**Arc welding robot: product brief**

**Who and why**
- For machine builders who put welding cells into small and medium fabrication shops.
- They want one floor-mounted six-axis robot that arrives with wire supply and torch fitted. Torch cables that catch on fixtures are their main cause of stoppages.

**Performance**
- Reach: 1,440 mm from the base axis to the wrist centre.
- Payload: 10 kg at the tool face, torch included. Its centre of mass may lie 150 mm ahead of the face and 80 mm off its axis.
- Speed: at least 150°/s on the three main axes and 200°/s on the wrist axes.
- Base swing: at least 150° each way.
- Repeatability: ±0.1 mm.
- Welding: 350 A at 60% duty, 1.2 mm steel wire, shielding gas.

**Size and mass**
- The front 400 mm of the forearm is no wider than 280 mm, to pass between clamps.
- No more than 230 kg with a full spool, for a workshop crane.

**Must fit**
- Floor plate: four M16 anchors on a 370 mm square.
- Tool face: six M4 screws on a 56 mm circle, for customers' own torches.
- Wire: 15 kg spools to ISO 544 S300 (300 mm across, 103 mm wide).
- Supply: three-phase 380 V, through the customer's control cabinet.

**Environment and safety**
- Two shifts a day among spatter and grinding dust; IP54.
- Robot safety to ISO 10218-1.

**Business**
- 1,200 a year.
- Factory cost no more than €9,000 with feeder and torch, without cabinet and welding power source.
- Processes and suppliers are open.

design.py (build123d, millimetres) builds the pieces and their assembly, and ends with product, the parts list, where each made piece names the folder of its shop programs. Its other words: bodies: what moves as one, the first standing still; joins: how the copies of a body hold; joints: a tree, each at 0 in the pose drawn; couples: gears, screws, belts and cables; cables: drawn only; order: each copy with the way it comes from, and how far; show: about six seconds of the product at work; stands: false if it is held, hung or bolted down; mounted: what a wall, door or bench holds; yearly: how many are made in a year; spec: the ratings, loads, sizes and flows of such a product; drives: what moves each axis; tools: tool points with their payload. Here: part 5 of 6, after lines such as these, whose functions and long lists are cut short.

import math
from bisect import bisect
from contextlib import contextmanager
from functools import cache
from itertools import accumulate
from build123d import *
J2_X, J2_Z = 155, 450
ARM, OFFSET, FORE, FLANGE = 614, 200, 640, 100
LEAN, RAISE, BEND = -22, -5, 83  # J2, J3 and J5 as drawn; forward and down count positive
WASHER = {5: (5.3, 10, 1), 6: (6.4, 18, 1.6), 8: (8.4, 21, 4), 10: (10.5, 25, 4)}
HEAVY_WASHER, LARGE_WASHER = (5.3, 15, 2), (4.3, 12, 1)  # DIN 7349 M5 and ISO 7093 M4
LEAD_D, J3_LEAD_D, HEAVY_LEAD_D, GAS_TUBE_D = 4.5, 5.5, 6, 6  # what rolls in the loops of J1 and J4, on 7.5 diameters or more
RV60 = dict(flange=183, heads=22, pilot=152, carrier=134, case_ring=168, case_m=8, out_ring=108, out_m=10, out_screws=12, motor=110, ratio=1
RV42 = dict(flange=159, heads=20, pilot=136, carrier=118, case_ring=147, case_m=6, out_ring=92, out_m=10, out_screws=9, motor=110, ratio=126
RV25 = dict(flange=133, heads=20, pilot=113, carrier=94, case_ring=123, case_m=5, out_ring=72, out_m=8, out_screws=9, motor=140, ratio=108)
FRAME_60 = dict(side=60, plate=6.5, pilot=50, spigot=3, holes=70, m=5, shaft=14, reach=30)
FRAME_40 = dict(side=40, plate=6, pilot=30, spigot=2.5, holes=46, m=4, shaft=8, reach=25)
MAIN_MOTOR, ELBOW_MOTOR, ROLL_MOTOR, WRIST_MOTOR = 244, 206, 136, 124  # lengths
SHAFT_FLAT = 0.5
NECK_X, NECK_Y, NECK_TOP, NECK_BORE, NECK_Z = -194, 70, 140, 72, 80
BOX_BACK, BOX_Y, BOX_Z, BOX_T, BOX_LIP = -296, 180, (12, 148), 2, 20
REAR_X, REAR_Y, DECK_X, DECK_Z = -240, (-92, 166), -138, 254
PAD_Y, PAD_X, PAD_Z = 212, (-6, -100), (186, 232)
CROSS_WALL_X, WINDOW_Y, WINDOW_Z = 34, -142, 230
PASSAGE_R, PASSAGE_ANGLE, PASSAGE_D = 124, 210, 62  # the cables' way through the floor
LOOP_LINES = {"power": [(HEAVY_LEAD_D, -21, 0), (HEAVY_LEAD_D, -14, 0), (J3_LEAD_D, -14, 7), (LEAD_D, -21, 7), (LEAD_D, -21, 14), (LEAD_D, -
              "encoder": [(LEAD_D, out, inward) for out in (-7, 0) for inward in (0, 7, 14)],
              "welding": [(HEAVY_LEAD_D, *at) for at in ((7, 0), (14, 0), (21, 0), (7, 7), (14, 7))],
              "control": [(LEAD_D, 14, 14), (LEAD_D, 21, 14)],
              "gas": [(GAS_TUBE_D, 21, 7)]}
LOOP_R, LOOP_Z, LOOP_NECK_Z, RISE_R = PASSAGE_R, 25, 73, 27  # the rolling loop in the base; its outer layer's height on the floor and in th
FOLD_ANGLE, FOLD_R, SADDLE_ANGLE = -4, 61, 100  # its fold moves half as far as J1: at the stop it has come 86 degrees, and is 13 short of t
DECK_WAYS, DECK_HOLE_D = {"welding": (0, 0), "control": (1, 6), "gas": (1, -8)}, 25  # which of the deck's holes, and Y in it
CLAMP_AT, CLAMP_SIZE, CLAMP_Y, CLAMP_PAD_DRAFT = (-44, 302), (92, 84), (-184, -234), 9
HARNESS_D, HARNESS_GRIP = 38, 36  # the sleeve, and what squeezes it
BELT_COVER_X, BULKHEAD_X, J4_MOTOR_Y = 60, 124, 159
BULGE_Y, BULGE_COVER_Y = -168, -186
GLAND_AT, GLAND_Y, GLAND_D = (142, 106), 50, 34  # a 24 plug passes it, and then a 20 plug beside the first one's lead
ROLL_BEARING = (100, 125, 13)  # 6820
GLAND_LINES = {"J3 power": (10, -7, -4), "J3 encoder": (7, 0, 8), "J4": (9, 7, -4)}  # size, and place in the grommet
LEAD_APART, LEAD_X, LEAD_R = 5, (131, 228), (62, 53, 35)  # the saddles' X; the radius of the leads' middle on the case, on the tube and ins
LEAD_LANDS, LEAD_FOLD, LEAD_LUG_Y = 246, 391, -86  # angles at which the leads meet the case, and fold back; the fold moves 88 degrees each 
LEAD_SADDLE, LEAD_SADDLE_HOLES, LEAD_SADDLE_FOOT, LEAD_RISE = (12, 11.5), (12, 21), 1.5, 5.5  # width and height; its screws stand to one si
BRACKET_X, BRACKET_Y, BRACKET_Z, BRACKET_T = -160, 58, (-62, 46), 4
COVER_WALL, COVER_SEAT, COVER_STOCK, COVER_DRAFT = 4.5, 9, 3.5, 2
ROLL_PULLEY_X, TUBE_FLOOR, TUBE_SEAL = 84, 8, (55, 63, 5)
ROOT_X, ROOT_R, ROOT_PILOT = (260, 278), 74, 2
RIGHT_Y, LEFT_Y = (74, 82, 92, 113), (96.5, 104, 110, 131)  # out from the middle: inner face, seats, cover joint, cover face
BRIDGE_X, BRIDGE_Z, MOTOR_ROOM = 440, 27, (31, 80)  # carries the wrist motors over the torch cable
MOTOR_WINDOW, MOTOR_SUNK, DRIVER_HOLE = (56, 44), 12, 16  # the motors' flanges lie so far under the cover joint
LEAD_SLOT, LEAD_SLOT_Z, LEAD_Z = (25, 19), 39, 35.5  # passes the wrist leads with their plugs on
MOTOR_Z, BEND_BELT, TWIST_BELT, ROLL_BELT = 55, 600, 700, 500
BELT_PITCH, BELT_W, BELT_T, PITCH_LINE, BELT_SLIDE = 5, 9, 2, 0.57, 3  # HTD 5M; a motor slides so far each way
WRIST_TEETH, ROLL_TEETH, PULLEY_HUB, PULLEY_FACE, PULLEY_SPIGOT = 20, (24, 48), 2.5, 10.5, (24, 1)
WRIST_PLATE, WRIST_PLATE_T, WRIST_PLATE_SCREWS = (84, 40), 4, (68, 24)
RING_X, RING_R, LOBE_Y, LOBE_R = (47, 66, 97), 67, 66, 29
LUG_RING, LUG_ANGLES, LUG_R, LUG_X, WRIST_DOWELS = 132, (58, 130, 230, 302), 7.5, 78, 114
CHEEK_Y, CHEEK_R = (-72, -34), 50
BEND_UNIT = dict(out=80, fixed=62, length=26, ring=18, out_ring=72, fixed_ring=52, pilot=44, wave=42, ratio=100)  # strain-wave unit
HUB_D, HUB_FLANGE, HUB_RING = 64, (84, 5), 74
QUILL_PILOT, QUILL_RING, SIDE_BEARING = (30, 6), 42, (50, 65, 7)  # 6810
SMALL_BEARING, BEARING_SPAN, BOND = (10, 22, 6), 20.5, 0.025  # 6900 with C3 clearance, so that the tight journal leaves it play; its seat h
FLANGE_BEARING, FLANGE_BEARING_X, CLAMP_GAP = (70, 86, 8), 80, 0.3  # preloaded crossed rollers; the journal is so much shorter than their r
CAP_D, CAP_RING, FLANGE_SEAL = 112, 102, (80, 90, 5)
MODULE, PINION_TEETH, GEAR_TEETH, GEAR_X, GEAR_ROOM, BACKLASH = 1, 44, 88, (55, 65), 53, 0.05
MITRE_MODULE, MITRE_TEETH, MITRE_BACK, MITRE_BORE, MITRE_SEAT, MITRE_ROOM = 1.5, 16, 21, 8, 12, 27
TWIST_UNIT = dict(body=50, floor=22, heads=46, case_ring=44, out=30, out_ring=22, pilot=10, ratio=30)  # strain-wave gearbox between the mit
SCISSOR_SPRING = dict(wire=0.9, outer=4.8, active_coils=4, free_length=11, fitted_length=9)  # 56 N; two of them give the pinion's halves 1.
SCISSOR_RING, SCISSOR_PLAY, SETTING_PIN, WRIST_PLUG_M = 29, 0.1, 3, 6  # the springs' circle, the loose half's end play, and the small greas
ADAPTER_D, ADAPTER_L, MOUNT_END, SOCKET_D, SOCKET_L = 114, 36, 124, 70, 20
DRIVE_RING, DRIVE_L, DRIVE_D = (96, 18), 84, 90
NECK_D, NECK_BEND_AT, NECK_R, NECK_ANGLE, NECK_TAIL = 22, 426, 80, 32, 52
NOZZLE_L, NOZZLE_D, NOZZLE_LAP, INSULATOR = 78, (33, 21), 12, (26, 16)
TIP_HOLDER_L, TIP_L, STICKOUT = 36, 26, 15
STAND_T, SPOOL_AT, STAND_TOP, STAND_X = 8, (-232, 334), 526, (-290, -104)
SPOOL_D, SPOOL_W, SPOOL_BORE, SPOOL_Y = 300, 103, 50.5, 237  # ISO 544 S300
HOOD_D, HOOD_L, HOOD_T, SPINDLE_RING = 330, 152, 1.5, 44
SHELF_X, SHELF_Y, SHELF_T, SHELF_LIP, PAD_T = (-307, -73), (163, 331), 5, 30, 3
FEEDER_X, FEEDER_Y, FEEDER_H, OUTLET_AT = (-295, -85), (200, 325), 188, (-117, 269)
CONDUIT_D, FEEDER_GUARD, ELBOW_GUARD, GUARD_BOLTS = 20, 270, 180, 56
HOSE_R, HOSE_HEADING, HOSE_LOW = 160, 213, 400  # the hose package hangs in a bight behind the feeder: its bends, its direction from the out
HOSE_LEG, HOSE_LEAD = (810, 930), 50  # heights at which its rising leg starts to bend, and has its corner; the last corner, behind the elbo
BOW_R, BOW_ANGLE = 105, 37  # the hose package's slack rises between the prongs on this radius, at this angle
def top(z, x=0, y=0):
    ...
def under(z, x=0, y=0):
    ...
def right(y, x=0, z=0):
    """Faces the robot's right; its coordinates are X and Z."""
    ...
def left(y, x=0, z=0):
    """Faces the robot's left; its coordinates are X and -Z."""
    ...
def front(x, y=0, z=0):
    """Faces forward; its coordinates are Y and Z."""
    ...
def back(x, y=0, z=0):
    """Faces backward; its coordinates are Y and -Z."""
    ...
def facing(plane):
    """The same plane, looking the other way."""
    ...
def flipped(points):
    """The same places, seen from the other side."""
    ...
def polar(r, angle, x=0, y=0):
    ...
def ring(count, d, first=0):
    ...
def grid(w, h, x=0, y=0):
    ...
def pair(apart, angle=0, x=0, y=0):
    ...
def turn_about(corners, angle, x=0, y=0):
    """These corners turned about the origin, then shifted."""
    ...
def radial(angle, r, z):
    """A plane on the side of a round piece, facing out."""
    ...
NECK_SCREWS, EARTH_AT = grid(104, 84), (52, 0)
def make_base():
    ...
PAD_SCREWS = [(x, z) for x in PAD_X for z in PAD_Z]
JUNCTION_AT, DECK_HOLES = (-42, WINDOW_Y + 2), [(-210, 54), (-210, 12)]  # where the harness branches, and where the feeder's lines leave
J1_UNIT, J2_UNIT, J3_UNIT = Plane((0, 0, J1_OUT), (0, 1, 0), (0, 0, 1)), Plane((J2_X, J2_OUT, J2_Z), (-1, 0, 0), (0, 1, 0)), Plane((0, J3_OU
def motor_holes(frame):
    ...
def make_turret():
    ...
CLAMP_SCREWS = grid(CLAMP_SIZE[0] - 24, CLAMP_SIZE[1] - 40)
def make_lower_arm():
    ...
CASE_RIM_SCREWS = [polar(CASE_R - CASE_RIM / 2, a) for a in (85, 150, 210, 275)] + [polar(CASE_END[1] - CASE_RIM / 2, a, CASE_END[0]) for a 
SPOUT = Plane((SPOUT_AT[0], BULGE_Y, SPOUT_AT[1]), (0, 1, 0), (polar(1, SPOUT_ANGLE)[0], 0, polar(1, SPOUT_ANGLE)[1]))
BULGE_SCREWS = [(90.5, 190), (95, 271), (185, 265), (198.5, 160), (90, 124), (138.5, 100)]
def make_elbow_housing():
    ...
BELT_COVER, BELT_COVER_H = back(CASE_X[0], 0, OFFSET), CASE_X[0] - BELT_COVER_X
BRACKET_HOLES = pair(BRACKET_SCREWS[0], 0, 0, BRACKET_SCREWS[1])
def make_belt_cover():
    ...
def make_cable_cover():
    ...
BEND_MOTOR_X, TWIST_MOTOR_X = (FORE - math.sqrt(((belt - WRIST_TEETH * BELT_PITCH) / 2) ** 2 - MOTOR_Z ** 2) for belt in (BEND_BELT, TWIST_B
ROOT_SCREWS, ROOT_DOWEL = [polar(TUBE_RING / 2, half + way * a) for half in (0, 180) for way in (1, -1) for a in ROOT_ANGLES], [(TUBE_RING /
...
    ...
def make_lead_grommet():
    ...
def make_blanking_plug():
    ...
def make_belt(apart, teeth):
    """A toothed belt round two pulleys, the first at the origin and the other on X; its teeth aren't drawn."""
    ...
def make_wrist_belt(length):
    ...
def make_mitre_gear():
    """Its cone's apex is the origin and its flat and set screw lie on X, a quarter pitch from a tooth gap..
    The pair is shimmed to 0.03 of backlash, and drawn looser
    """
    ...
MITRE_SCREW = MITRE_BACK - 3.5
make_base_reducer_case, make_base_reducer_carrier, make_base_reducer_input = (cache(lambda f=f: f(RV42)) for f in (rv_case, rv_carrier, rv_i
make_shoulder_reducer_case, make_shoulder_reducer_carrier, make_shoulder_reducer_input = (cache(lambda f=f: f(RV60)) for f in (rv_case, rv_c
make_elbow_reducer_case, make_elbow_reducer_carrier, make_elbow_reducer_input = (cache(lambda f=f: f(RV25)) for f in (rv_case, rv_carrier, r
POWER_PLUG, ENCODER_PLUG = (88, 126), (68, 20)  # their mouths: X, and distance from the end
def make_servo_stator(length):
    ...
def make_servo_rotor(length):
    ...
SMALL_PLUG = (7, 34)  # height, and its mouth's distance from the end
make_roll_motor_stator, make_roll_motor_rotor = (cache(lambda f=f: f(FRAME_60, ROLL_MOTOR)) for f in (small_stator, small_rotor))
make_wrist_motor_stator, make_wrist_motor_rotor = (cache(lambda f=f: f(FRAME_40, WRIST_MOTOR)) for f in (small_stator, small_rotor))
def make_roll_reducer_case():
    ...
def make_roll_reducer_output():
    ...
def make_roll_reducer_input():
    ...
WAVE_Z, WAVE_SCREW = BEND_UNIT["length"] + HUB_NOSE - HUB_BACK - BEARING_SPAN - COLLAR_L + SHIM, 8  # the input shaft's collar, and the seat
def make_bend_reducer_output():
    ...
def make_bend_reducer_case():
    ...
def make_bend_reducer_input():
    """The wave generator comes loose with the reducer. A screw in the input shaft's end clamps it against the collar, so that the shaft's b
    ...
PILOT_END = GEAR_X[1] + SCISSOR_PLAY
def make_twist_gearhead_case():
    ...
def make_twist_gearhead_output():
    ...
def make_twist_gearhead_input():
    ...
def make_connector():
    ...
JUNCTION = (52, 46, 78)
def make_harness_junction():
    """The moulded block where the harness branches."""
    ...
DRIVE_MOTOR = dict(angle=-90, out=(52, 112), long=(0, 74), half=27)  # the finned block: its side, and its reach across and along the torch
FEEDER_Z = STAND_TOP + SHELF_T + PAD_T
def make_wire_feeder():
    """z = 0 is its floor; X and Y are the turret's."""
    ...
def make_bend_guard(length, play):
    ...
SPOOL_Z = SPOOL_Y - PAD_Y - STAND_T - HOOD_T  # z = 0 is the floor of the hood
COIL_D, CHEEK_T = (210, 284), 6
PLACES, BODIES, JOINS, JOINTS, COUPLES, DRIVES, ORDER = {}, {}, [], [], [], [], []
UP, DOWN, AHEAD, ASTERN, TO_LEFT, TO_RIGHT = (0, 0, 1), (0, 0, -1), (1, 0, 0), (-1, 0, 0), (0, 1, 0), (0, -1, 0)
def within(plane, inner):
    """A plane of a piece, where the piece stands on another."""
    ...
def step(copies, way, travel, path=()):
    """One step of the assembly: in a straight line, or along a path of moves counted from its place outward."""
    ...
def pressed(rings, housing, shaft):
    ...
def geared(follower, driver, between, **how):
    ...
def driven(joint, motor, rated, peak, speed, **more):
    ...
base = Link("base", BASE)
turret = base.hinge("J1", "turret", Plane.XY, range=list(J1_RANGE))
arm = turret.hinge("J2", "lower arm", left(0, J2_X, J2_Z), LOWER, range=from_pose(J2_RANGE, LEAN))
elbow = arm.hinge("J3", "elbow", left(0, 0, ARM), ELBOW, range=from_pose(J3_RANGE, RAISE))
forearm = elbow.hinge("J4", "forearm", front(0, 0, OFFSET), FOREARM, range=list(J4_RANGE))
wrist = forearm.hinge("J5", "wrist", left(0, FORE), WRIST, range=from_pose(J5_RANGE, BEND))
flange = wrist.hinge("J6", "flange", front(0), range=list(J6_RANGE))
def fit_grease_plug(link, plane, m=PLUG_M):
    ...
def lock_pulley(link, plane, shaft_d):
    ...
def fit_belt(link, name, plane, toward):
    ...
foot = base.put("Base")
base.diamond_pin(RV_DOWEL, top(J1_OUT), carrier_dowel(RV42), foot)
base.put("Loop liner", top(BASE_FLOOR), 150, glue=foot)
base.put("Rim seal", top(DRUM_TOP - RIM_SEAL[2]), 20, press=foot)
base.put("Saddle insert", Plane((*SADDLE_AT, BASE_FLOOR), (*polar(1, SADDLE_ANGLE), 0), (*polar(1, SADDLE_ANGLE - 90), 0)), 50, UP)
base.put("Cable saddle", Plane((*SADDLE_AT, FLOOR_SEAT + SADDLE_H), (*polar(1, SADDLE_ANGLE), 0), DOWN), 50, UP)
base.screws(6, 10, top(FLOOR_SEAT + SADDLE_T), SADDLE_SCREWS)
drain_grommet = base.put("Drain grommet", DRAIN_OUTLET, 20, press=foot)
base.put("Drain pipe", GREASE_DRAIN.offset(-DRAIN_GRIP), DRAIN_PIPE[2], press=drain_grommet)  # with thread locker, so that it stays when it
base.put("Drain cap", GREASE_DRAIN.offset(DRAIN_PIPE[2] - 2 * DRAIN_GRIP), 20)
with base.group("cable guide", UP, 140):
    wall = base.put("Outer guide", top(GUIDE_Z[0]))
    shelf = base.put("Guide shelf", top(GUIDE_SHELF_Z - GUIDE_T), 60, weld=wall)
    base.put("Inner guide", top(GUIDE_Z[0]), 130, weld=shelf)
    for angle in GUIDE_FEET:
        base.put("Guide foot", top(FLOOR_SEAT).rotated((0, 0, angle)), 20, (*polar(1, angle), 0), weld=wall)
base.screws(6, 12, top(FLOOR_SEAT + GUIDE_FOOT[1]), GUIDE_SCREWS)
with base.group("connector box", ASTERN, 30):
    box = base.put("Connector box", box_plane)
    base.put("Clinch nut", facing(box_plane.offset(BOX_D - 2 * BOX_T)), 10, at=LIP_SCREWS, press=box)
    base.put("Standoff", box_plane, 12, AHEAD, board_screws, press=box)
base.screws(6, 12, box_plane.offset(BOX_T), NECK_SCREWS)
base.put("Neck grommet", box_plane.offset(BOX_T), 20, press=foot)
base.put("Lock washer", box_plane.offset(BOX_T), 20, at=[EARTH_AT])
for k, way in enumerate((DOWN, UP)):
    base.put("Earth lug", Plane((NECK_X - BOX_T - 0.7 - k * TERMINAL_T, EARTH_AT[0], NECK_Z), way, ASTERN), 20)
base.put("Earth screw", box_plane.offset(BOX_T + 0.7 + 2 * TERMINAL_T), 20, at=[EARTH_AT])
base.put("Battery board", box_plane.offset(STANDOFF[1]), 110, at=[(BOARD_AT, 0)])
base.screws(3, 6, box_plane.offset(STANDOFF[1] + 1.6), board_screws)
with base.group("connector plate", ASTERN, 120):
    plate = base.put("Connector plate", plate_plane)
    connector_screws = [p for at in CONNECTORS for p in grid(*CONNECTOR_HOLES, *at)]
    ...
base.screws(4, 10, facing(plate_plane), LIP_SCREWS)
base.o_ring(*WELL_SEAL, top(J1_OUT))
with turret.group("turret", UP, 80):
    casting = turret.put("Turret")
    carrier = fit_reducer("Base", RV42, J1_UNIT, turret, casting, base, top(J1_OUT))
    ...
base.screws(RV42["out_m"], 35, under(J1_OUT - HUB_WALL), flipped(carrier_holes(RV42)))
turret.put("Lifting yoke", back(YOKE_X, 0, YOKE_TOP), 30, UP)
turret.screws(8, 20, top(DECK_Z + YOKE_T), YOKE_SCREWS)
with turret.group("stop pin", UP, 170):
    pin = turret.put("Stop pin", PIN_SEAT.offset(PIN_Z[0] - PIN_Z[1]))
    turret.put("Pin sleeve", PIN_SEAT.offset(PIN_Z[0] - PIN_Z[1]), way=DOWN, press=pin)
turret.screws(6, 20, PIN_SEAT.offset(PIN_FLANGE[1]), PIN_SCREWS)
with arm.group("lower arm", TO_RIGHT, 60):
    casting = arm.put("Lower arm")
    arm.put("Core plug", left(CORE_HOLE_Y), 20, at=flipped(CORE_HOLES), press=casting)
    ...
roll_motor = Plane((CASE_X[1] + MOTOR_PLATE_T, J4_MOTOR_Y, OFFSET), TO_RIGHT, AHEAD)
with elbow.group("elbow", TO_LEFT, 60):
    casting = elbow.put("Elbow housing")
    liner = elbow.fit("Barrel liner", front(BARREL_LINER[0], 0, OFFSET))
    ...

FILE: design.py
# ---------------------------------------------------------------- forearm
with forearm.group("forearm", AHEAD, 240):
    fork = forearm.put("Forearm")
    forearm.put("Guard tube", front(GUARD_TUBE_X[0]), 40, ASTERN, glue=fork)
    forearm.dowel(4, right(-RIGHT_Y[1], FORE), HUB_DOWEL, fork)
    forearm.put("Lead grommet", front(ROOT_X[0] + 4, 0, LEAD_SLOT_Z), 230, ASTERN, press=fork)
forearm.put("Heavy washer M5", ROOT_SEAT, 20, at=ROOT_SCREWS)  # 10 kN of preload bears on the machined seats at 65 MPa
forearm.screws(5, 30, ROOT_SEAT.offset(HEAVY_WASHER[2]), ROOT_SCREWS)
forearm.put("Blanking plug", front(BRIDGE_X), 20, at=BRIDGE_SCREWS, press=fork)
elbow.put("Belt cover gasket", BELT_COVER)
with elbow.group("belt cover", ASTERN, 40):
    cover = elbow.put("Belt cover")
    elbow.put("Seal 55x63x5", front(BELT_COVER_X, 0, OFFSET), 20, ASTERN, press=cover)
elbow.screws(4, 16, BELT_COVER.offset(COVER_SEAT), flipped(CASE_RIM_SCREWS))

# ---------------------------------------------------------------- wrist
pinion_plane, cheek_floor = front(0, LOBE_Y), right(CHEEK_Y[0] + BEND_UNIT["length"], FORE)
pinion, twist_input = (wrist.spinner(name, pinion_plane) for name in ("J6 pinion", "J6 input"))
twist_shaft, bend_shaft = wrist.spinner("J6 shaft", left(0)), forearm.spinner("J5 shaft", cheek_floor)
# The scissor gear slips on its pilot by a few tenths of a degree, and is carried on the pinion's body
inner_half, outer_half = (pinion_plane.rotated((way * PINION_SET, 0, 0)) for way in (1, -1))
with wrist.group("wrist", (0, 0, 1), 130):
    body_casting = wrist.put("Wrist body")
    wrist.put("Seal 55x63x5", back(GEAR_ROOM), 30, AHEAD, press=body_casting)  # its lip faces the gears' grease
    wrist.dowel(4, WRIST_JOINT, pair(WRIST_DOWELS, 90)[:1], body_casting)
    wrist.diamond_pin(4, WRIST_JOINT, pair(WRIST_DOWELS, 90)[1:], body_casting)
    with wrist.group("twist gearhead", AHEAD, 70):
        twist_unit = [wrist.fit("Twist gearhead case", pinion_plane), twist_input.fit("Twist gearhead input", pinion_plane), pinion.fit("Twist gearhead output", inner_half)]
        step(twist_unit, wrist.way(AHEAD), 0)
        twist_input.put("Mitre shim", pinion_plane.offset(MITRE_BACK), 20, ASTERN)
        driven_mitre = twist_input.put("Mitre gear", pinion_plane, 20, ASTERN)
        twist_input.set_screws(3, 6, pinion_plane, MITRE_SCREW, MITRE_BORE / 2 - SHAFT_FLAT, [0])
    wrist.screws(3, 30, pinion_plane.offset(TWIST_UNIT["heads"]), TWIST_SCREWS)
    with pinion.group("scissor pinion", AHEAD, 40):
        gear = pinion.put("Twist pinion", inner_half)
        pinion.dowel(4, facing(inner_half.offset(GEAR_X[0] - 1.5)), flipped(PINION_DOWEL), gear)  # pressed in on the bench; it slips into the gearbox's output
        for at in SPRING_PLACES:
            pinion.put("Scissor spring", within(pinion_plane, Plane(at.origin, at.y_dir, at.x_dir).offset(-SCISSOR_SPRING["fitted_length"] / 2)), 20, AHEAD)
        pinion.put("Scissor gear", outer_half)
    pinion.screws(3, 12, inner_half.offset(SPLIT_X), PINION_SCREWS)
    pinion.put("Large washer M4", inner_half.offset(PILOT_END), 20)
    pinion.screws(4, 8, inner_half.offset(PILOT_END + LARGE_WASHER[2]))
    with wrist.group("twist housing", AHEAD, 40):
        housing = wrist.put("Twist housing")
        with flange.group("tool flange", AHEAD, 70):
            tool_flange = flange.put("Tool flange", front(0))
            flange.dowel(4, front(FLANGE), TOOL_DOWEL, tool_flange)
            pressed(wrist.bearing("70x86", front(FLANGE_BEARING_X), wrist, flange, 50, ASTERN), housing, tool_flange)
        wrist.put("Bearing shim", front(CAP_X), 20)
        ring_gear = flange.put("Ring gear", front(0), 30, ASTERN)
        flange.screws(3, 30, back(GEAR_X[0] + 3.5), GEAR_SCREWS)
        with wrist.group("bearing cap", AHEAD, 30):
            cap = wrist.put("Bearing cap", front(0))
            wrist.put("Seal 80x90x5", front(RING_X[2] - FLANGE_SEAL[2] - 0.5), 20, press=cap)
        wrist.screws(3, 12, front(RING_X[2] - 3.5), ring(8, CAP_RING, 22.5))
    wrist.screws(5, 20, front(LUG_X), LUGS)
    fit_grease_plug(wrist, PINION_PORT)
    for port in (MITRE_FILLER, MITRE_OUTLET, SPUR_OUTLET):
        fit_grease_plug(wrist, port.offset(-0.5), WRIST_PLUG_M)
    wrist.diamond_pin(4, CHEEK.offset(-BEND_UNIT["length"]), BEND_OUT_DOWEL, body_casting)
    bend_unit = [wrist.fit("Bend reducer output", CHEEK.offset(-BEND_UNIT["length"])), forearm.fit("Bend reducer case", cheek_floor)]
    step(bend_unit, wrist.way(TO_RIGHT), 40)
    wrist.screws(3, 25, CHEEK.offset(BEND_UNIT["ring"] - BEND_UNIT["length"]), BEND_SCREWS)
geared("J6 pinion", "J6", [gear, ring_gear], ratio=-GEAR_TEETH / PINION_TEETH)
geared("J6 input", "J6 pinion", twist_unit[1:], ratio=-TWIST_UNIT["ratio"], unit=True)

def fit_input_shaft(link, shaft_link, host, nose):
    """An input shaft with its bearings and pulley, in the hub or quill whose outer face is nose.
    Each bearing is pressed on by its inner ring, with the shaft's end standing on the anvil."""
    with shaft_link.group(shaft_link.name + " with bearing", -nose.z_dir, 60):
        shaft = shaft_link.put("Input shaft", nose.offset(-BEARING_SPAN))
        inner = link.bearing(6900, nose.offset(-BEARING_SPAN), link, shaft_link, 45)
    outer = link.bearing(6900, nose.offset(-SMALL_BEARING[2]), link, shaft_link)
    for rings in (outer, inner):
        JOINS.extend([[rings[0], host, "glue"], [rings[1], shaft, "press"]])
    shaft_link.put("Key", within(nose, radial(0, SMALL_BEARING[0] / 2 - KEY_DEPTH, KEY_AT - BEARING_SPAN)), 10)
    pulley = shaft_link.put("Wrist pulley", nose.offset(0.5))
    lock_pulley(shaft_link, nose.offset(0.5), SMALL_BEARING[0])
    return pulley


hub_seat = right(-RIGHT_Y[1], FORE)
with forearm.group("bend hub", TO_RIGHT, 50):
    bend_hub = forearm.put("Bend hub", hub_seat)
    forearm.diamond_pin(4, facing(hub_seat.offset(HUB_BACK)), BEND_CASE_DOWEL, bend_hub)
    bend_pulley = fit_input_shaft(forearm, bend_shaft, bend_hub, hub_seat.offset(HUB_NOSE))
    wave = bend_shaft.put("Bend reducer input", cheek_floor, 30, TO_LEFT)
    bend_shaft.screws(3, 10, facing(cheek_floor.offset(WAVE_SCREW)))
geared("J5 shaft", "J5", [wave, bend_unit[0]], ratio=BEND_UNIT["ratio"], unit=True)
forearm.screws(4, 12, hub_seat.offset(HUB_FLANGE[1]), ring(6, HUB_RING))
forearm.screws(4, 20, hub_seat.offset(HUB_FLANGE[1]), ring(8, BEND_UNIT["fixed_ring"], 22.5))
with wrist.group("quill", TO_LEFT, 60):
    quill = wrist.put("Quill", POST)
    pressed(wrist.bearing(6810, left(LEFT_Y[1] - SIDE_BEARING[2]), forearm, wrist, way=TO_RIGHT), fork, quill)
    twist_pulley = fit_input_shaft(wrist, twist_shaft, quill, POST.offset(QUILL_NOSE))
    twist_shaft.put("Mitre shim", left(LOBE_Y + MITRE_BACK), 20, TO_RIGHT)
    driving_mitre = twist_shaft.put("Mitre gear", left(LOBE_Y), 20, TO_RIGHT)
    twist_shaft.set_screws(3, 6, left(LOBE_Y), MITRE_SCREW, MITRE_BORE / 2 - SHAFT_FLAT, [0])
wrist.screws(3, 20, POST.offset(QUILL_SCREW_SEAT), ring(4, QUILL_RING, 45))
geared("J6 shaft", "J6 input", [driving_mitre, driven_mitre], ratio=-1)


def fit_wrist_motor(side, name, rotor):
    """The motor with its plate and pulley goes in through the prong's window; the belt and the cover follow."""
    plane, (_, _, joint, _), _, screws, x = prong(side)
    outward = Plane(plane(joint - MOTOR_SUNK, x, MOTOR_Z).origin, ASTERN, plane(0).z_dir)
    pulley_seat = outward.offset(MOTOR_SUNK)
    with forearm.group(name + " motor", outward.z_dir, 170):
        motor = forearm.unit(facing(outward), 0, (forearm, name + " motor stator"), (rotor, name + " motor rotor"))
        forearm.put("Wrist motor plate", outward)
        forearm.screws(4, 10, facing(outward).offset(FRAME_40["plate"]), motor_holes(FRAME_40))
        with rotor.group(name + " motor pulley", outward.z_dir, 30):
            pulley = rotor.put("Bend motor pulley", pulley_seat)
            rotor.put("Pulley flange", pulley_seat.offset(PULLEY_L), 10, press=pulley)
        lock_pulley(rotor, pulley_seat, FRAME_40["shaft"])
    forearm.screws(4, 10, outward.offset(WRIST_PLATE_T), grid(*WRIST_PLATE_SCREWS))
    run = joint + PULLEY_HUB + (PULLEY_FACE - BELT_W) / 2
    belt = fit_belt(forearm, name + " belt", plane(run, x, MOTOR_Z), plane(run, FORE).origin)
    hand = "Right" if side < 0 else "Left"
    forearm.put(hand + " fork gasket", plane(joint))
    forearm.put(hand + " fork cover", way=outward.z_dir)
    forearm.screws(4, 16, plane(joint + COVER_SEAT), screws)
    return motor, pulley, belt


j5_rotor = forearm.spinner("J5 rotor", right(0, BEND_MOTOR_X, MOTOR_Z))
motor, pulley, belt = fit_wrist_motor(-1, "Bend", j5_rotor)
geared("J5 rotor", "J5 shaft", [pulley, bend_pulley], belt=belt)
driven("J5", motor, 31, 70, 240)
j6_rotor = forearm.spinner("J6 rotor", left(0, TWIST_MOTOR_X, MOTOR_Z))
motor, pulley, belt = fit_wrist_motor(1, "Twist", j6_rotor)
geared("J6 rotor", "J6 shaft", [pulley, twist_pulley], belt=belt)  # J5 also turns this belt, and the controller takes that off
driven("J6", motor, 10, 16, 520, **{"with": "J5"})  # the gearbox's 6.8 and 9 N m, doubled by the spur pair, less its loss and the seals' drag

# ---------------------------------------------------------------- harness fittings
arm.put("Clamp half", right(CLAMP_Y[0], *CLAMP_AT))
arm.put("Clamp cap", right(CLAMP_Y[0] - CLAMP_H, *CLAMP_AT))
arm.screws(6, 45, right(CLAMP_Y[0] - CLAMP_H - CAP_SEAT, *CLAMP_AT), CLAMP_SCREWS)
elbow.put("Cable cover", way=TO_RIGHT)
elbow.screws(4, 16, right(BULGE_Y - COVER_SEAT), BULGE_SCREWS)
elbow.put("Conduit bracket", top(OFFSET + BRACKET_Z[0], (BRACKET_X + BELT_COVER_X) / 2), way=ASTERN)
elbow.screws(6, 16, back(BELT_COVER_X - BRACKET_T, 0, OFFSET), flipped(BRACKET_HOLES))
elbow.put("Elbow bend guard", back(BRACKET_X, 0, OFFSET))
elbow.screws(5, 10, back(BRACKET_X - 6, 0, OFFSET), pair(GUARD_BOLTS))

# ---------------------------------------------------------------- wire supply
hood_plane = left(PAD_Y + STAND_T, *SPOOL_AT)
spindle_plane = hood_plane.offset(HOOD_T)
spool = turret.hinge("spool", "spool", spindle_plane, holds_by=["Spindle hub-1", "Spindle shaft-1"])
with turret.group("feeder stand", TO_LEFT, 200):
    stand = turret.put("Feeder stand", right(PAD_Y + STAND_T))
    shelf = turret.put("Feeder shelf", top(STAND_TOP), weld=stand)
    for x in GUSSET_X:
        JOINS.append([turret.put("Shelf gusset", front(x, PAD_Y, STAND_TOP), 400, DOWN, weld=stand), shelf, "weld"])
    turret.put("Insulating pad", top(STAND_TOP + SHELF_T))
    turret.put("Wire feeder", top(FEEDER_Z))
    turret.put("Insulating bush", under(STAND_TOP), 10, at=flipped(FEEDER_SCREWS))
    turret.put("Washer M6", under(STAND_TOP - BUSH[2]), 10, at=flipped(FEEDER_SCREWS))
    turret.put("Hex bolt", under(STAND_TOP - BUSH[2] - WASHER[6][2]), 24, at=flipped(FEEDER_SCREWS))  # a spanner reaches these over the hood
    outlet = Plane((*OUTLET_AT, FEEDER_Z + FEEDER_H - 12), TO_LEFT, UP)
    turret.put("Feeder bend guard", outlet)
    turret.screws(5, 12, outlet.offset(6), pair(GUARD_BOLTS))
    turret.put("Spool hood", hood_plane, 170)
    turret.unit(spindle_plane, 170, (turret, "Spindle shaft"), (spool, "Spindle hub"))
    turret.screws(6, 16, facing(hood_plane).offset(STAND_T), ring(4, SPINDLE_RING, 45))
turret.screws(10, 20, left(PAD_Y + STAND_T), flipped(PAD_SCREWS))
spool.unit(spindle_plane.offset(SPOOL_Z), 170, (spool, "Spool"), (spool, "Wire coil"))
spool.put("Spindle nut", spindle_plane.offset(SPOOL_Z + SPOOL_W), 50)

# ---------------------------------------------------------------- torch
tool = front(FLANGE)
neck_plane = Plane((FLANGE + NECK_AT, 0, 0), DOWN, AHEAD)
tip_plane = Plane(neck_plane.location * NECK_END)
with flange.group("torch adapter", AHEAD, 40):
    adapter = flange.put("Torch adapter", tool)
    flange.dowel(4, tool.offset(ADAPTER_L - SOCKET_L), TORCH_DOWEL, adapter)
flange.screws(4, 16, tool.offset(ADAPTER_SEAT), TOOL_SCREWS)
flange.put("Collision mount", tool.offset(ADAPTER_L))
flange.cone_screws(8, 20, tool, ADAPTER_L - SOCKET_L / 2, SPIGOT_R, THIRDS)
for at, following in ((MOUNT_END, ["Pull drive", "Pull motor"]), (DRIVE_AT + DRIVE_L, ["Neck holder"])):
    flange.put("Drive ring", tool.offset(at))
    with flange.group(following[0].lower(), AHEAD, 40):
        host = flange.unit(tool.offset(at + DRIVE_RING[1]), 0, *((flange, name) for name in following))[0]
        flange.dowel(4, facing(tool.offset(at + SPIGOT_L)), flipped(TORCH_DOWEL), host)
    for z, angles in RING_ROWS:
        flange.cone_screws(5, 12, tool.offset(at), z, SPIGOT_R, angles)
flange.unit(neck_plane, 100, *((flange, name) for name in ("Torch neck", "Neck seal", "Neck sleeve", "Neck jacket", "Neck nut")))
flange.put("Tip holder", tip_plane)
flange.put("Contact tip", tip_plane.offset(TIP_HOLDER_L))
with flange.group("nozzle", tip_plane.z_dir, 90):
    flange.put("Gas nozzle", tip_plane)
    flange.put("Nozzle insulator", tip_plane.offset(TIP_COLLAR), 50, -tip_plane.z_dir)
    flange.set_screws(3, 5, tip_plane, TIP_COLLAR + INSULATOR[1] / 2, NOZZLE_GROOVE / 2, (90, 270))  # keep the hot nozzle on its insulator


# ================================================================ cables
def run(link, *corners, aside=(0, 0, 0)):
    """A cable's way along one link, from corner to corner, each rounded as widely as its neighbours allow.
    A lead of a bundle starts so far aside, and keeps its place in the bundle through the bends."""
    points, aside = [Vector(c) for c in corners], Vector(aside)
    ways = [(b - a).normalized() for a, b in zip(points, points[1:])]
    spans = [0, *(math.tan(math.radians(a.get_angle(b)) / 2) for a, b in zip(ways, ways[1:])), 0]
    radii = [(b - a).length / max(spans[k] + spans[k + 1], 1e-3) for k, (a, b) in enumerate(zip(points, points[1:]))]
    stops = [(points[0] + aside, ways[0])]
    for k, (come, go) in enumerate(zip(ways, ways[1:]), 1):
        reach = spans[k] * min(radii[k - 1], radii[k])
        stops.append((points[k] - come * reach + aside, come))
        aside -= (come + go) * (aside.dot(go) / (1 + come.dot(go)))
        stops.append((points[k] + go * reach + aside, go))
    stops.append((points[-1] + aside, ways[-1]))
    return [[link.name, link.point(p), link.way(v)] for k, (p, v) in enumerate(stops) if k == 0 or (p - stops[k - 1][0]).length > 0.5]


def held(link, point, way):
    return [[link.name, link.point(point), link.way(Vector(way).normalized())]]


def traced(link, curve, start, end, count):
    """A cable's way along a curve, at even steps of its parameter."""
    spots, hair = [start + (end - start) * k / count for k in range(count + 1)], (end - start) / 10000
    return [stop for t in spots for stop in held(link, curve(t), Vector(curve(t + hair)) - Vector(curve(t - hair)))]


def eased(a, b, t, start, end):
    """Runs smoothly from a to b while t runs from start to end."""
    return a + (b - a) * (1 - math.cos(math.pi * min(max((t - start) / (end - start), 0), 1))) / 2


def cable(d, *runs, finish="black rubber"):
    stops = [stop for part in runs for stop in part]
    return {"d": d, "finish": finish, "through": [stop for k, stop in enumerate(stops) if k == 0 or math.dist(stop[1], stops[k - 1][1]) > 0.5]}


def base_loop(line, start, *beyond):
    """A line's leads: from a connector through the neck and the saddle, back in a loop that rolls between the guide's walls as J1 turns, over the shelf, and up through the grommet.
    From saddle to grommet all leads are loosely laced as one flat band, with no jacket round it, and greased, so that each bends by itself.."""
    middle, leads = bundle(line)
    y, z, [riser] = middle[0], LOOP_NECK_Z + middle[1], turn_about([(LOOP_R + middle[0], middle[1])], PASSAGE_ANGLE)
    in_box = (INSERT_X, *start), (INSERT_X + 30, *start), (NECK_X - 44 + 0.75 * abs(y), y, z), (NECK_X - 6, y, z)
    in_turret = (*riser, LOOP_Z + 2 * FOLD_R + RISE_R), (*riser, beyond[0]), *beyond[1:]
    return [cable(d, run(base, *in_box, aside=(0, *at)), loop_way(*place), run(turret, *in_turret, aside=turn_about([at], PASSAGE_ANGLE)[0]))
            for (d, *at), (_, *place) in zip(leads, LOOP_LINES[line])]


def loop_way(out, inward):
    """From the neck to the turret's floor, for the lead at this place in the band."""
    r, low, fold_r, rise_r = LOOP_R + out, LOOP_Z + inward, FOLD_R - inward, RISE_R + inward
    high, mouth = low + 2 * fold_r, NECK_X + 7
    swing = (mouth ** 2 + out ** 2 - r ** 2) / (2 * LOOP_R)  # the arc from the neck onto the lead's track
    lands = math.degrees(math.atan2(out + swing, mouth))
    rises = PASSAGE_ANGLE - math.degrees(RISE_R / r)

    def track(angle, along, height):
        return *polar(r, angle + math.degrees(along / r)), height

    def way_in(t):
        at = polar(swing, t * (lands - 90) - 90, mouth, out + swing) if t < 1 else polar(r, lands + (t - 1) * (SADDLE_ANGLE + 6 - lands))
        return *at, eased(LOOP_NECK_Z + inward, low, t, 0, 2)

    def fold_at(a):
        return track(FOLD_ANGLE, *polar(fold_r, -90 - a, 0, low + fold_r))

    return [*traced(base, way_in, 0, 2, 8), *traced(base, lambda a: track(a, 0, low), SADDLE_ANGLE - 6, FOLD_ANGLE, 4), *traced(base, fold_at, 0, 90, 3),
            *traced(turret, fold_at, 120, 180, 2), *traced(turret, lambda a: track(a, 0, high), FOLD_ANGLE, rises, 7),
            *traced(turret, lambda a: track(rises, *polar(rise_r, a, 0, high + rise_r)), -90, -30, 2)]


def to_junction(z):
    """On at this height, into the junction's rear end."""
    x, y = JUNCTION_AT[0] - JUNCTION[0] / 2, JUNCTION_AT[1] + 8
    return z, (x - 34, y, z), (x, y, z)


def to_feeder(line, z):
    """On from under the deck, through a grommet, to its socket."""
    hole, aside = DECK_WAYS[line]
    x, y, socket = DECK_HOLES[hole][0], DECK_HOLES[hole][1] + aside, FEEDER_Y[0] - SERVICE_L
    return z, (x, y, z), (x, y, DECK_Z + 2), (x, y, 320), (SERVICE_X[line], socket - 56, 440), (SERVICE_X[line], socket - 56, FEEDER_Z + SERVICE_Z), (SERVICE_X[line], socket, FEEDER_Z + SERVICE_Z)


def branch(d, x, z, *corners):
    """From the junction round the J1 motor to a plug."""
    return cable(d, run(turret, (JUNCTION_AT[0] + x, JUNCTION_FACE, z), (-92 + x / 2, -62, z), (-92 + x / 2, 96, z), *corners))


def gland_lead(line, turns, *corners):
    """From the harness's end down the elbow's column, under the barrel's liner, and out through the grommet to a plug."""
    d, across, up = GLAND_LINES[line]
    x, z = GLAND_AT[0] + across, GLAND_AT[1] + up
    return cable(d, run(elbow, SPOUT.from_local_coords((5 - 0.75 * up, -across - 1, HARNESS_IN)), (x + 14, -142, z + 92 + 2 * up), (x - 10, -66, z + 23), (x, -10, z), (x, turns, z), *corners))


def hose_bight():
    """From the feeder's bend guard over an arch, down into a bight that pays out as the arm reaches, and up into the elbow's bend guard."""
    def at(reach, z):
        return *polar(reach, HOSE_HEADING, *OUTLET_AT), z

    behind_elbow = [(turret.frame.inverse() * elbow.frame * Pos(x, 0, OFFSET)).position for x in (GUARD_END - HOSE_LEAD, GUARD_END)]
    arch = traced(turret, lambda a: at(*polar(HOSE_R, a, HOSE_R, GUARD_TOP)), 180, 0, 4)
    bight = traced(turret, lambda a: at(*polar(HOSE_R, a, 3 * HOSE_R, HOSE_LOW + HOSE_R)), 180, 360, 4)
    leg = run(turret, *(at(4 * HOSE_R, z) for z in HOSE_LEG), *behind_elbow)
    return [[link.name, *stop[1:]] for link, stops in ((turret, arch), (arm, bight), (elbow, leg)) for stop in stops]


def wrist_leads(side, *corners):
    """The motor's and the encoder's lead of one wrist axis, one on the other, on the outer (1) or inner (-1) track of the J4 loop: from the elbow's saddle round the reducer's case,
    back round the roll tube to its saddle, and inside the tube to the bridge. A coupling joins them to the harness, so that they are laid with the tube and are renewed alone.."""
    fixed, moving, y = LEAD_X[0] - side * LEAD_APART / 2, LEAD_X[1] + side * LEAD_APART / 2, -side * LEAD_APART
    fold_r, ahead_r, half = (moving - fixed) / 2, ROOT_X[0] - moving, LEAD_SADDLE[0] / 2
    start, over = Vector(SPOUT.from_local_coords((-10, 3 + 6 * side, HARNESS_IN))), Vector(LEAD_X[0] - 18 * side, -156, OFFSET + 64)

    def around(x, along, r, angle, z=0):
        return x, *polar(r, angle + math.degrees(along / r), 0, z)

    def lead(out):
        (on_case, on_tube, in_tube), saddle_y = (r + out for r in LEAD_R), LEAD_LUG_Y - LEAD_RISE - out
        root_angle, lands = math.degrees(math.acos(y / in_tube)), polar(on_case, LEAD_LANDS)
        corner = (on_case ** 2 - saddle_y * lands[0]) / lands[1]

        def fold_at(z):
            return lambda a: around(*polar(fold_r, 180 - a, fixed + fold_r), on_case, LEAD_FOLD, z)

        return cable(LEAD_D, run(elbow, start + (0, out, 0), over + (0, out, -out), (fixed, saddle_y, over.Z - out), (fixed, saddle_y, OFFSET + half)),
                     run(elbow, (fixed, saddle_y, OFFSET - half), (fixed, saddle_y, OFFSET + corner), around(fixed, 0, on_case, LEAD_LANDS, OFFSET)),
                     traced(elbow, lambda a: around(fixed, 0, on_case, a, OFFSET), LEAD_LANDS, LEAD_FOLD, 4), traced(elbow, fold_at(OFFSET), 0, 90, 6),
                     traced(forearm, fold_at(0), 90, 180, 6), traced(forearm, lambda a: around(moving, 0, eased(on_tube, on_case, a, 270, LEAD_FOLD), a), LEAD_FOLD, 270, 4),
                     run(forearm, (moving, -half, -on_tube), (moving, -in_tube, -on_tube), (moving, -in_tube, 0)),
                     traced(forearm, lambda a: around(*polar(ahead_r, 180 + a, ROOT_X[0], ahead_r), in_tube, root_angle), 0, 90, 4),
                     run(forearm, (ROOT_X[0] + 10, y, LEAD_Z), *corners, aside=(0, 0, out)))

    return lead(-LEAD_APART / 2), lead(LEAD_APART / 2), cable(16, run(elbow, start + (over - start) * 0.35, start + (over - start) * 0.7))


INSERT_X, JUNCTION_FACE = BOX_BACK + 14, JUNCTION_AT[1] + JUNCTION[1] / 2
HARNESS_IN = 60
HARNESS_END = tuple(SPOUT.offset(HARNESS_IN).origin)
HARNESS_Y = sum(CLAMP_Y) / 2
J1_PLUGS, J2_PLUGS, J3_PLUGS = ([tuple(out.offset(rv["motor"]).from_local_coords((x, 0, length - z))) for x, z in (POWER_PLUG, ENCODER_PLUG)]
                                for out, rv, length in ((J1_UNIT, RV42, MAIN_MOTOR), (J2_UNIT, RV60, MAIN_MOTOR), (J3_UNIT, RV25, ELBOW_MOTOR)))
J4_PLUG = tuple(roll_motor.from_local_coords((FRAME_60["side"] / 2 + 4, 0, ROLL_MOTOR - SMALL_PLUG[1])))
J5_PLUG = (BEND_MOTOR_X - 25, WRIST_MOTOR - SMALL_PLUG[1] + MOTOR_SUNK - RIGHT_Y[2], MOTOR_Z)
J6_PLUG = (TWIST_MOTOR_X - FRAME_40["side"] / 2 - SMALL_PLUG[0], LEFT_Y[2] - MOTOR_SUNK - WRIST_MOTOR + SMALL_PLUG[1] - 5, MOTOR_Z - 3)  # a straight plug; J5 has an angled one
TAKE_OFF = polar(COIL_D[1] / 2 + 0.6, 6, *SPOOL_AT)
GUARD_TOP, GUARD_END = FEEDER_Z + FEEDER_H - 12 + FEEDER_GUARD, BRACKET_X - ELBOW_GUARD
SLEEVE_X, DUCT_R = BRACKET_X + 14, DRIVE_MOTOR["out"][0] + 5
BOW_RUN, BOW_RISE = polar(BOW_R, BOW_ANGLE - 90, 0, BOW_R)  # of each of the two bends that lead up to the bow's crest
BOW_LANDS = (polar(BOW_R, BEND - 90, 0, BOW_R)[1] - 2 * BOW_RISE) / math.sin(math.radians(BEND))  # where it meets the axis of J6
BOW_X = FORE + polar(BOW_LANDS, BEND)[0] - polar(BOW_R, BEND)[1]  # its crest

# Supply, all from the cabinet (three-phase 380 V, two-channel stop circuit that cuts the drives and drops the brakes):
#   six servo drives, 400 V: J1 and J2 6 A (18 A peak), J3 3 A (9 A), J4 1.3 A (4 A), J5 and J6 0.6 A (2 A), each with its breaker and overload trip
#   - power connector, a lead for each motor, junction: J1 and J2 4 x 0.75 mm2, J3 4 x 0.5, J4 to J6 4 x 0.2, each with 2 x 0.2 for its brake;
#   24 V 3 A for the six brakes, one output each, in the same leads as their motors; protective earth to its own screw on the base, and on to a stud in the connector plate;
#   5 V 1 A and serial data for the six absolute encoders - encoder connector, a screened lead for each (three pairs of 0.1 mm2), junction; 3.6 V backup from the battery board;
#   from the junction: a power and an encoder lead each to J1 and J2, and the sleeved harness to the elbow, which branches to J3, J5 and J6 (two leads each) and J4;
#   the lead of J4 is 9 across there, and has three phases and earth, two brake cores, and screened pairs for encoder and battery;
#   from the welding supply: 350 A at 60% duty, gas, and 24 V 5 A for feeder, pull drive, gas valve and collision switches (a stop input)
#   - welding connector; five single cores of 10 mm2, crimped together at both ends, gas hose, and two control leads (2 x 0.75 mm2 for the feeder, 6 x 0.2 for the rest);
#   feeder; one unbroken hose package (wire liner, gas, 50 mm2, two cores for the pull motor and two for
#   the collision switches) to the pull drive; a lead from there to the collision mount; neck and tip. The work has its own return cable.
# The leads that cross J1 and J4 have finely stranded cores in ETFE, for 150 C, and those with several cores a thin PUR jacket.
CABLES = [
    *base_loop("power", (-77, NECK_Z - 20), *to_junction(238)),
    *base_loop("encoder", (-4, NECK_Z + 20), *to_junction(210)),
    *base_loop("welding", (80, NECK_Z - 28), *to_feeder("welding", 209)),
    *base_loop("control", (96, NECK_Z - 12), *to_feeder("control", 229)),
    *base_loop("gas", (112, NECK_Z - 21), *to_feeder("gas", 221)),
    cable(4, run(base, (BOX_BACK + 6, EARTH_STUD[0] - TERMINAL_L, NECK_Z + EARTH_STUD[1]), (BOX_BACK + 7, -22, NECK_Z + EARTH_STUD[1]), (BOX_BACK + 44, -22, NECK_Z - 46), (BOX_BACK + 68, EARTH_LOOP_Y, NECK_Z - 46),
                 (BOX_BACK + 68, EARTH_LOOP_Y, NECK_Z + 52), (NECK_X - 10, EARTH_AT[0], NECK_Z + 52), (NECK_X - BOX_T - 5, EARTH_AT[0], NECK_Z + TERMINAL_L)), finish="green rubber"),
    cable(4, run(base, (INSERT_X, -100, NECK_Z - 34), (NECK_X - 40, -100, NECK_Z - 34), (NECK_X - 20, 0, NECK_Z - 58), (NECK_X - 15, EARTH_AT[0], NECK_Z - 58), (NECK_X - BOX_T - 4, EARTH_AT[0], NECK_Z - TERMINAL_L)), finish="green rubber"),
    cable(4, run(base, (INSERT_X, 30, NECK_Z + 34), (NECK_X - 60, 30, NECK_Z + 34), (NECK_X - 50, BOARD_AT, NECK_Z + BOARD_PLUG), (NECK_X - STANDOFF[1] - 1.6, BOARD_AT, NECK_Z + BOARD_PLUG))),
    branch(12, 12, 238, (0, POWER_PLUG[0], 238), J1_PLUGS[0]),
    branch(7, 20, 248, (-36, 112, 290), (-22, 112, 390), (0, 104, J1_PLUGS[1][2]), J1_PLUGS[1]),
    branch(12, 12, 225, (10, 128, 228), (J2_PLUGS[0][0], 60, 300), (J2_PLUGS[0][0], 60, J2_Z), J2_PLUGS[0]),
    branch(7, 6, 204, (0, 146, 214), (44, 150, 330), (52, J2_PLUGS[1][1], J2_Z), J2_PLUGS[1]),
    # a loose fabric sleeve over seven leads of 10 at most, which slide in it. With J2 at its rear stop it bends on 94, and the innermost lead on 8 of its diameters
    cable(HARNESS_D, held(turret, (JUNCTION_AT[0] + JUNCTION[0] / 2, WINDOW_Y, WINDOW_Z), AHEAD), held(turret, (CROSS_WALL_X - 4, WINDOW_Y, WINDOW_Z), AHEAD),
          held(arm, (-4, HARNESS_Y, -40), (0.1, 0, 1)), held(arm, (CLAMP_AT[0], HARNESS_Y, CLAMP_AT[1] - CLAMP_SIZE[1] / 2), UP), held(arm, (CLAMP_AT[0], HARNESS_Y, CLAMP_AT[1] + CLAMP_SIZE[1] / 2), UP),
          held(arm, (-65, HARNESS_Y - 6, 420), (-0.55, -0.1, 1)), held(elbow, (12, HARNESS_Y + 4, 10), (1, 0.3, 0.45)),  # bowed: 460 from clamp to spout, of which J3 stretches 422
          held(elbow, SPOUT.origin, SPOUT.z_dir), held(elbow, HARNESS_END, SPOUT.z_dir)),
    gland_lead("J3 power", 126, (62, 126, 104), (62, 64, 96), (0, 64, POWER_PLUG[0]), J3_PLUGS[0]),
    gland_lead("J3 encoder", 150, (0, J3_PLUGS[1][1], 120), J3_PLUGS[1]),
    gland_lead("J4", 116, (170, J4_PLUG[1], OFFSET), J4_PLUG),
    *wrist_leads(1, (295, -5.5, LEAD_Z + 4), (326, -49, MOTOR_Z), (J5_PLUG[0], -49, MOTOR_Z), J5_PLUG),
    *wrist_leads(-1, (284, 5.5, LEAD_Z + 2), (J6_PLUG[0] - 10, *J6_PLUG[1:]), J6_PLUG),
    cable(1.2, run(turret, (TAKE_OFF[0], WIRE_WAY[1], TAKE_OFF[1]), (*INLET_AT, FEEDER_Z - INLET_L)), finish="steel"),
    # The hose package has 2000 free between its rubber bend guards, and follows J2 and J3 through their whole ranges. Its arch is as high as its bend radius asks
    cable(CONDUIT_D, held(turret, (*OUTLET_AT, GUARD_TOP - FEEDER_GUARD), UP), hose_bight(), held(elbow, (SLEEVE_X, 0, OFFSET), AHEAD)),
    # it goes on in a wear sleeve, 1030 from the elbow's guard to the pull drive, of which the straight wrist takes 1018. It bows between the prongs as J5 bends, and twists over its whole length
    cable(30, held(elbow, (SLEEVE_X, 0, OFFSET), AHEAD), held(forearm, (ROOT_X[1], 0, 0), AHEAD), held(forearm, (BOW_X - 2 * BOW_RUN, 0, 0), AHEAD),
          traced(forearm, lambda a: Plane.XZ.from_local_coords(polar(BOW_R, 90 - a, BOW_X, 2 * BOW_RISE - BOW_R)), -BOW_ANGLE, 0, 1), held(wrist, (BOW_LANDS, 0, 0), AHEAD),
          held(flange, (FLANGE + DRIVE_AT - DRIVE_RING[1] / 2, 0, 0), AHEAD)),
    cable(4, run(flange, (FLANGE + MOUNT_END, 0, -DUCT_R), (FLANGE + MOUNT_END - 12, 0, -DUCT_R), (FLANGE + MOUNT_END - 12, 0, 12 - DUCT_R))),
    cable(4, held(flange, neck_plane.origin, AHEAD), held(flange, neck_plane.offset(NECK_RUN).origin, AHEAD), held(flange, tip_plane.offset(NECK_TANGENT - NECK_TAIL).origin, tip_plane.z_dir),
          held(flange, tip_plane.offset(TIP_HOLDER_L - 8).origin, tip_plane.z_dir), finish="steel"),  # the coiled liner that leads the wire through the neck
    cable(1.2, held(flange, tip_plane.offset(TIP_HOLDER_L).origin, tip_plane.z_dir), held(flange, tip_plane.offset(TIP_HOLDER_L + TIP_L + STICKOUT).origin, tip_plane.z_dir), finish="steel"),
]

if __name__ == "__main__":
    assembly = Compound(children=[
        *[at * make_base() for at in PLACES["Base"]],  # Base
        *[at * make_loop_liner() for at in PLACES["Loop liner"]],  # Loop liner
        *[at * make_rim_seal() for at in PLACES["Rim seal"]],  # Rim seal
        *[at * make_saddle_insert() for at in PLACES["Saddle insert"]],  # Saddle insert
        *[at * make_cable_saddle() for at in PLACES["Cable saddle"]],  # Cable saddle
        *[at * make_drain_grommet() for at in PLACES["Drain grommet"]],  # Drain grommet
        *[at * make_drain_pipe() for at in PLACES["Drain pipe"]],  # Drain pipe
        *[at * make_drain_cap() for at in PLACES["Drain cap"]],  # Drain cap
        *[at * make_outer_guide() for at in PLACES["Outer guide"]],  # Outer guide
        *[at * make_guide_shelf() for at in PLACES["Guide shelf"]],  # Guide shelf
        *[at * make_inner_guide() for at in PLACES["Inner guide"]],  # Inner guide
        *[at * make_guide_foot() for at in PLACES["Guide foot"]],  # Guide foot
        *[at * make_connector_box() for at in PLACES["Connector box"]],  # Connector box
        *[at * make_clinch_nut() for at in PLACES["Clinch nut"]],  # Clinch nut
        *[at * make_standoff() for at in PLACES["Standoff"]],  # Standoff
        *[at * make_neck_grommet() for at in PLACES["Neck grommet"]],  # Neck grommet
        *[at * make_lock_washer() for at in PLACES["Lock washer"]],  # Lock washer
        *[at * make_earth_lug() for at in PLACES["Earth lug"]],  # Earth lug
        *[at * make_screw(6, 12) for at in PLACES["Earth screw"]],  # Earth screw
        *[at * make_battery_board() for at in PLACES["Battery board"]],  # Battery board
        *[at * make_connector_plate() for at in PLACES["Connector plate"]],  # Connector plate
        *[at * make_earth_stud() for at in PLACES["Earth stud"]],  # Earth stud
        *[at * make_earth_nut() for at in PLACES["Earth nut"]],  # Earth nut
        *[at * make_connector() for at in PLACES["Power connector"]],  # Power connector
        *[at * make_connector() for at in PLACES["Encoder connector"]],  # Encoder connector
        *[at * make_connector() for at in PLACES["Welding connector"]],  # Welding connector
        *[at * make_turret() for at in PLACES["Turret"]],  # Turret
        *[at * make_base_reducer_case() for at in PLACES["Base reducer case"]],  # Base reducer case
        *[at * make_base_reducer_carrier() for at in PLACES["Base reducer carrier"]],  # Base reducer carrier
        *[at * make_base_reducer_input() for at in PLACES["Base reducer input"]],  # Base reducer input
        *[at * make_stop_pin() for at in PLACES["Stop pin"]],  # Stop pin
        *[at * make_pin_sleeve() for at in PLACES["Pin sleeve"]],  # Pin sleeve
        *[at * make_harness_junction() for at in PLACES["Harness junction"]],  # Harness junction
        *[at * make_deck_grommet(0) for at in PLACES["Welding cable grommet"]],  # Welding cable grommet
        *[at * make_deck_grommet(1) for at in PLACES["Service grommet"]],  # Service grommet
        *[at * make_passage_grommet() for at in PLACES["Passage grommet"]],  # Passage grommet
        *[at * make_servo_stator(MAIN_MOTOR) for at in PLACES["Main motor stator"]],  # Main motor stator
        *[at * make_servo_rotor(MAIN_MOTOR) for at in PLACES["Main motor rotor"]],  # Main motor rotor
        *[at * make_shoulder_reducer_case() for at in PLACES["Shoulder reducer case"]],  # Shoulder reducer case
        *[at * make_shoulder_reducer_carrier() for at in PLACES["Shoulder reducer carrier"]],  # Shoulder reducer carrier
        *[at * make_shoulder_reducer_input() for at in PLACES["Shoulder reducer input"]],  # Shoulder reducer input
        *[at * make_lifting_yoke() for at in PLACES["Lifting yoke"]],  # Lifting yoke
        *[at * make_lower_arm() for at in PLACES["Lower arm"]],  # Lower arm
        *[at * make_core_plug() for at in PLACES["Core plug"]],  # Core plug
        *[at * make_stop_block() for at in PLACES["Stop block"]],  # Stop block
        *[at * make_stop_pad() for at in PLACES["Stop pad"]],  # Stop pad
        *[at * make_elbow_housing() for at in PLACES["Elbow housing"]],  # Elbow housing
        *[at * make_barrel_liner() for at in PLACES["Barrel liner"]],  # Barrel liner
        *[at * make_elbow_reducer_case() for at in PLACES["Elbow reducer case"]],  # Elbow reducer case
        *[at * make_elbow_reducer_carrier() for at in PLACES["Elbow reducer carrier"]],  # Elbow reducer carrier
        *[at * make_elbow_reducer_input() for at in PLACES["Elbow reducer input"]],  # Elbow reducer input
        *[at * make_servo_stator(ELBOW_MOTOR) for at in PLACES["Elbow motor stator"]],  # Elbow motor stator
        *[at * make_servo_rotor(ELBOW_MOTOR) for at in PLACES["Elbow motor rotor"]],  # Elbow motor rotor
        *[at * make_roll_reducer_case() for at in PLACES["Roll reducer case"]],  # Roll reducer case
        *[at * make_roll_reducer_output() for at in PLACES["Roll reducer output"]],  # Roll reducer output
        *[at * make_roll_reducer_input() for at in PLACES["Roll reducer input"]],  # Roll reducer input
        *[at * make_roll_pulley() for at in PLACES["Roll pulley"]],  # Roll pulley
        *[at * make_roll_tube() for at in PLACES["Roll tube"]],  # Roll tube
        *[at * make_lead_saddle() for at in PLACES["Lead saddle"]],  # Lead saddle
        *[at * make_outer_ring(*ROLL_BEARING) for at in PLACES["Bearing 6820 outer ring"]],  # Bearing 6820 outer ring
        *[at * make_inner_ring(*ROLL_BEARING) for at in PLACES["Bearing 6820 inner ring"]],  # Bearing 6820 inner ring
        *[at * make_roll_motor_stator() for at in PLACES["Roll motor stator"]],  # Roll motor stator
        *[at * make_roll_motor_rotor() for at in PLACES["Roll motor rotor"]],  # Roll motor rotor
        *[at * make_roll_motor_plate() for at in PLACES["Roll motor plate"]],  # Roll motor plate
        *[at * make_roll_motor_pulley() for at in PLACES["Roll motor pulley"]],  # Roll motor pulley
        *[at * make_belt(J4_MOTOR_Y, ROLL_TEETH) for at in PLACES["Roll belt"]],  # Roll belt
        *[at * make_motor_guard() for at in PLACES["Motor guard"]],  # Motor guard
        *[at * make_grommet() for at in PLACES["Grommet"]],  # Grommet
        *[at * make_lid_gasket() for at in PLACES["Lid gasket"]],  # Lid gasket
        *[at * make_elbow_lid() for at in PLACES["Elbow lid"]],  # Elbow lid
        *[at * make_forearm() for at in PLACES["Forearm"]],  # Forearm
        *[at * make_guard_tube() for at in PLACES["Guard tube"]],  # Guard tube
        *[at * make_lead_grommet() for at in PLACES["Lead grommet"]],  # Lead grommet
        *[at * make_blanking_plug() for at in PLACES["Blanking plug"]],  # Blanking plug
        *[at * make_belt_cover_gasket() for at in PLACES["Belt cover gasket"]],  # Belt cover gasket
        *[at * make_belt_cover() for at in PLACES["Belt cover"]],  # Belt cover
        *[at * make_lip_seal(*TUBE_SEAL) for at in PLACES["Seal 55x63x5"]],  # Seal 55x63x5
        *[at * make_wrist_body() for at in PLACES["Wrist body"]],  # Wrist body
        *[at * make_twist_gearhead_case() for at in PLACES["Twist gearhead case"]],  # Twist gearhead case
        *[at * make_twist_gearhead_input() for at in PLACES["Twist gearhead input"]],  # Twist gearhead input
        *[at * make_twist_gearhead_output() for at in PLACES["Twist gearhead output"]],  # Twist gearhead output
        *[at * make_shim(MITRE_BORE, 14) for at in PLACES["Mitre shim"]],  # Mitre shim
        *[at * make_mitre_gear() for at in PLACES["Mitre gear"]],  # Mitre gear
        *[at * make_twist_pinion() for at in PLACES["Twist pinion"]],  # Twist pinion
        *[at * make_scissor_spring() for at in PLACES["Scissor spring"]],  # Scissor spring
        *[at * make_scissor_gear() for at in PLACES["Scissor gear"]],  # Scissor gear
        *[at * make_twist_housing() for at in PLACES["Twist housing"]],  # Twist housing
        *[at * make_tool_flange() for at in PLACES["Tool flange"]],  # Tool flange
        *[at * make_outer_ring(*FLANGE_BEARING) for at in PLACES["Bearing 70x86 outer ring"]],  # Bearing 70x86 outer ring
        *[at * make_inner_ring(*FLANGE_BEARING) for at in PLACES["Bearing 70x86 inner ring"]],  # Bearing 70x86 inner ring
        *[at * make_shim(82, 85.8) for at in PLACES["Bearing shim"]],  # Bearing shim
        *[at * make_ring_gear() for at in PLACES["Ring gear"]],  # Ring gear
        *[at * make_bearing_cap() for at in PLACES["Bearing cap"]],  # Bearing cap
        *[at * make_lip_seal(*FLANGE_SEAL) for at in PLACES["Seal 80x90x5"]],  # Seal 80x90x5
        *[at * make_bend_reducer_output() for at in PLACES["Bend reducer output"]],  # Bend reducer output
        *[at * make_bend_reducer_case() for at in PLACES["Bend reducer case"]],  # Bend reducer case
        *[at * make_bend_reducer_input() for at in PLACES["Bend reducer input"]],  # Bend reducer input
        *[at * make_bend_hub() for at in PLACES["Bend hub"]],  # Bend hub
        *[at * make_outer_ring(*SMALL_BEARING) for at in PLACES["Bearing 6900 outer ring"]],  # Bearing 6900 outer ring
        *[at * make_inner_ring(*SMALL_BEARING) for at in PLACES["Bearing 6900 inner ring"]],  # Bearing 6900 inner ring
        *[at * make_input_shaft() for at in PLACES["Input shaft"]],  # Input shaft
        *[at * make_key() for at in PLACES["Key"]],  # Key
        *[at * make_wrist_pulley() for at in PLACES["Wrist pulley"]],  # Wrist pulley
        *[at * make_quill() for at in PLACES["Quill"]],  # Quill
        *[at * make_outer_ring(*SIDE_BEARING) for at in PLACES["Bearing 6810 outer ring"]],  # Bearing 6810 outer ring
        *[at * make_inner_ring(*SIDE_BEARING) for at in PLACES["Bearing 6810 inner ring"]],  # Bearing 6810 inner ring
        *[at * make_wrist_motor_stator() for at in PLACES["Bend motor stator"]],  # Bend motor stator
        *[at * make_wrist_motor_rotor() for at in PLACES["Bend motor rotor"]],  # Bend motor rotor
        *[at * make_wrist_motor_plate() for at in PLACES["Wrist motor plate"]],  # Wrist motor plate
        *[at * make_bend_motor_pulley() for at in PLACES["Bend motor pulley"]],  # Bend motor pulley
        *[at * make_pulley_flange() for at in PLACES["Pulley flange"]],  # Pulley flange

        *[at * make_wrist_belt(BEND_BELT) for at in PLACES["Bend belt"]],  # Bend belt
        *[at * make_right_fork_gasket() for at in PLACES["Right fork gasket"]],  # Right fork gasket
        *[at * make_right_fork_cover() for at in PLACES["Right fork cover"]],  # Right fork cover
        *[at * make_wrist_motor_stator() for at in PLACES["Twist motor stator"]],  # Twist motor stator
        *[at * make_wrist_motor_rotor() for at in PLACES["Twist motor rotor"]],  # Twist motor rotor
        *[at * make_wrist_belt(TWIST_BELT) for at in PLACES["Twist belt"]],  # Twist belt
        *[at * make_left_fork_gasket() for at in PLACES["Left fork gasket"]],  # Left fork gasket
        *[at * make_left_fork_cover() for at in PLACES["Left fork cover"]],  # Left fork cover
        *[at * make_clamp_half() for at in PLACES["Clamp half"]],  # Clamp half
        *[at * make_clamp_cap() for at in PLACES["Clamp cap"]],  # Clamp cap
        *[at * make_cable_cover() for at in PLACES["Cable cover"]],  # Cable cover
        *[at * make_conduit_bracket() for at in PLACES["Conduit bracket"]],  # Conduit bracket
        *[at * make_bend_guard(ELBOW_GUARD, 1) for at in PLACES["Elbow bend guard"]],  # Elbow bend guard
        *[at * make_feeder_stand() for at in PLACES["Feeder stand"]],  # Feeder stand
        *[at * make_feeder_shelf() for at in PLACES["Feeder shelf"]],  # Feeder shelf
        *[at * make_shelf_gusset() for at in PLACES["Shelf gusset"]],  # Shelf gusset
        *[at * make_insulating_pad() for at in PLACES["Insulating pad"]],  # Insulating pad
        *[at * make_wire_feeder() for at in PLACES["Wire feeder"]],  # Wire feeder
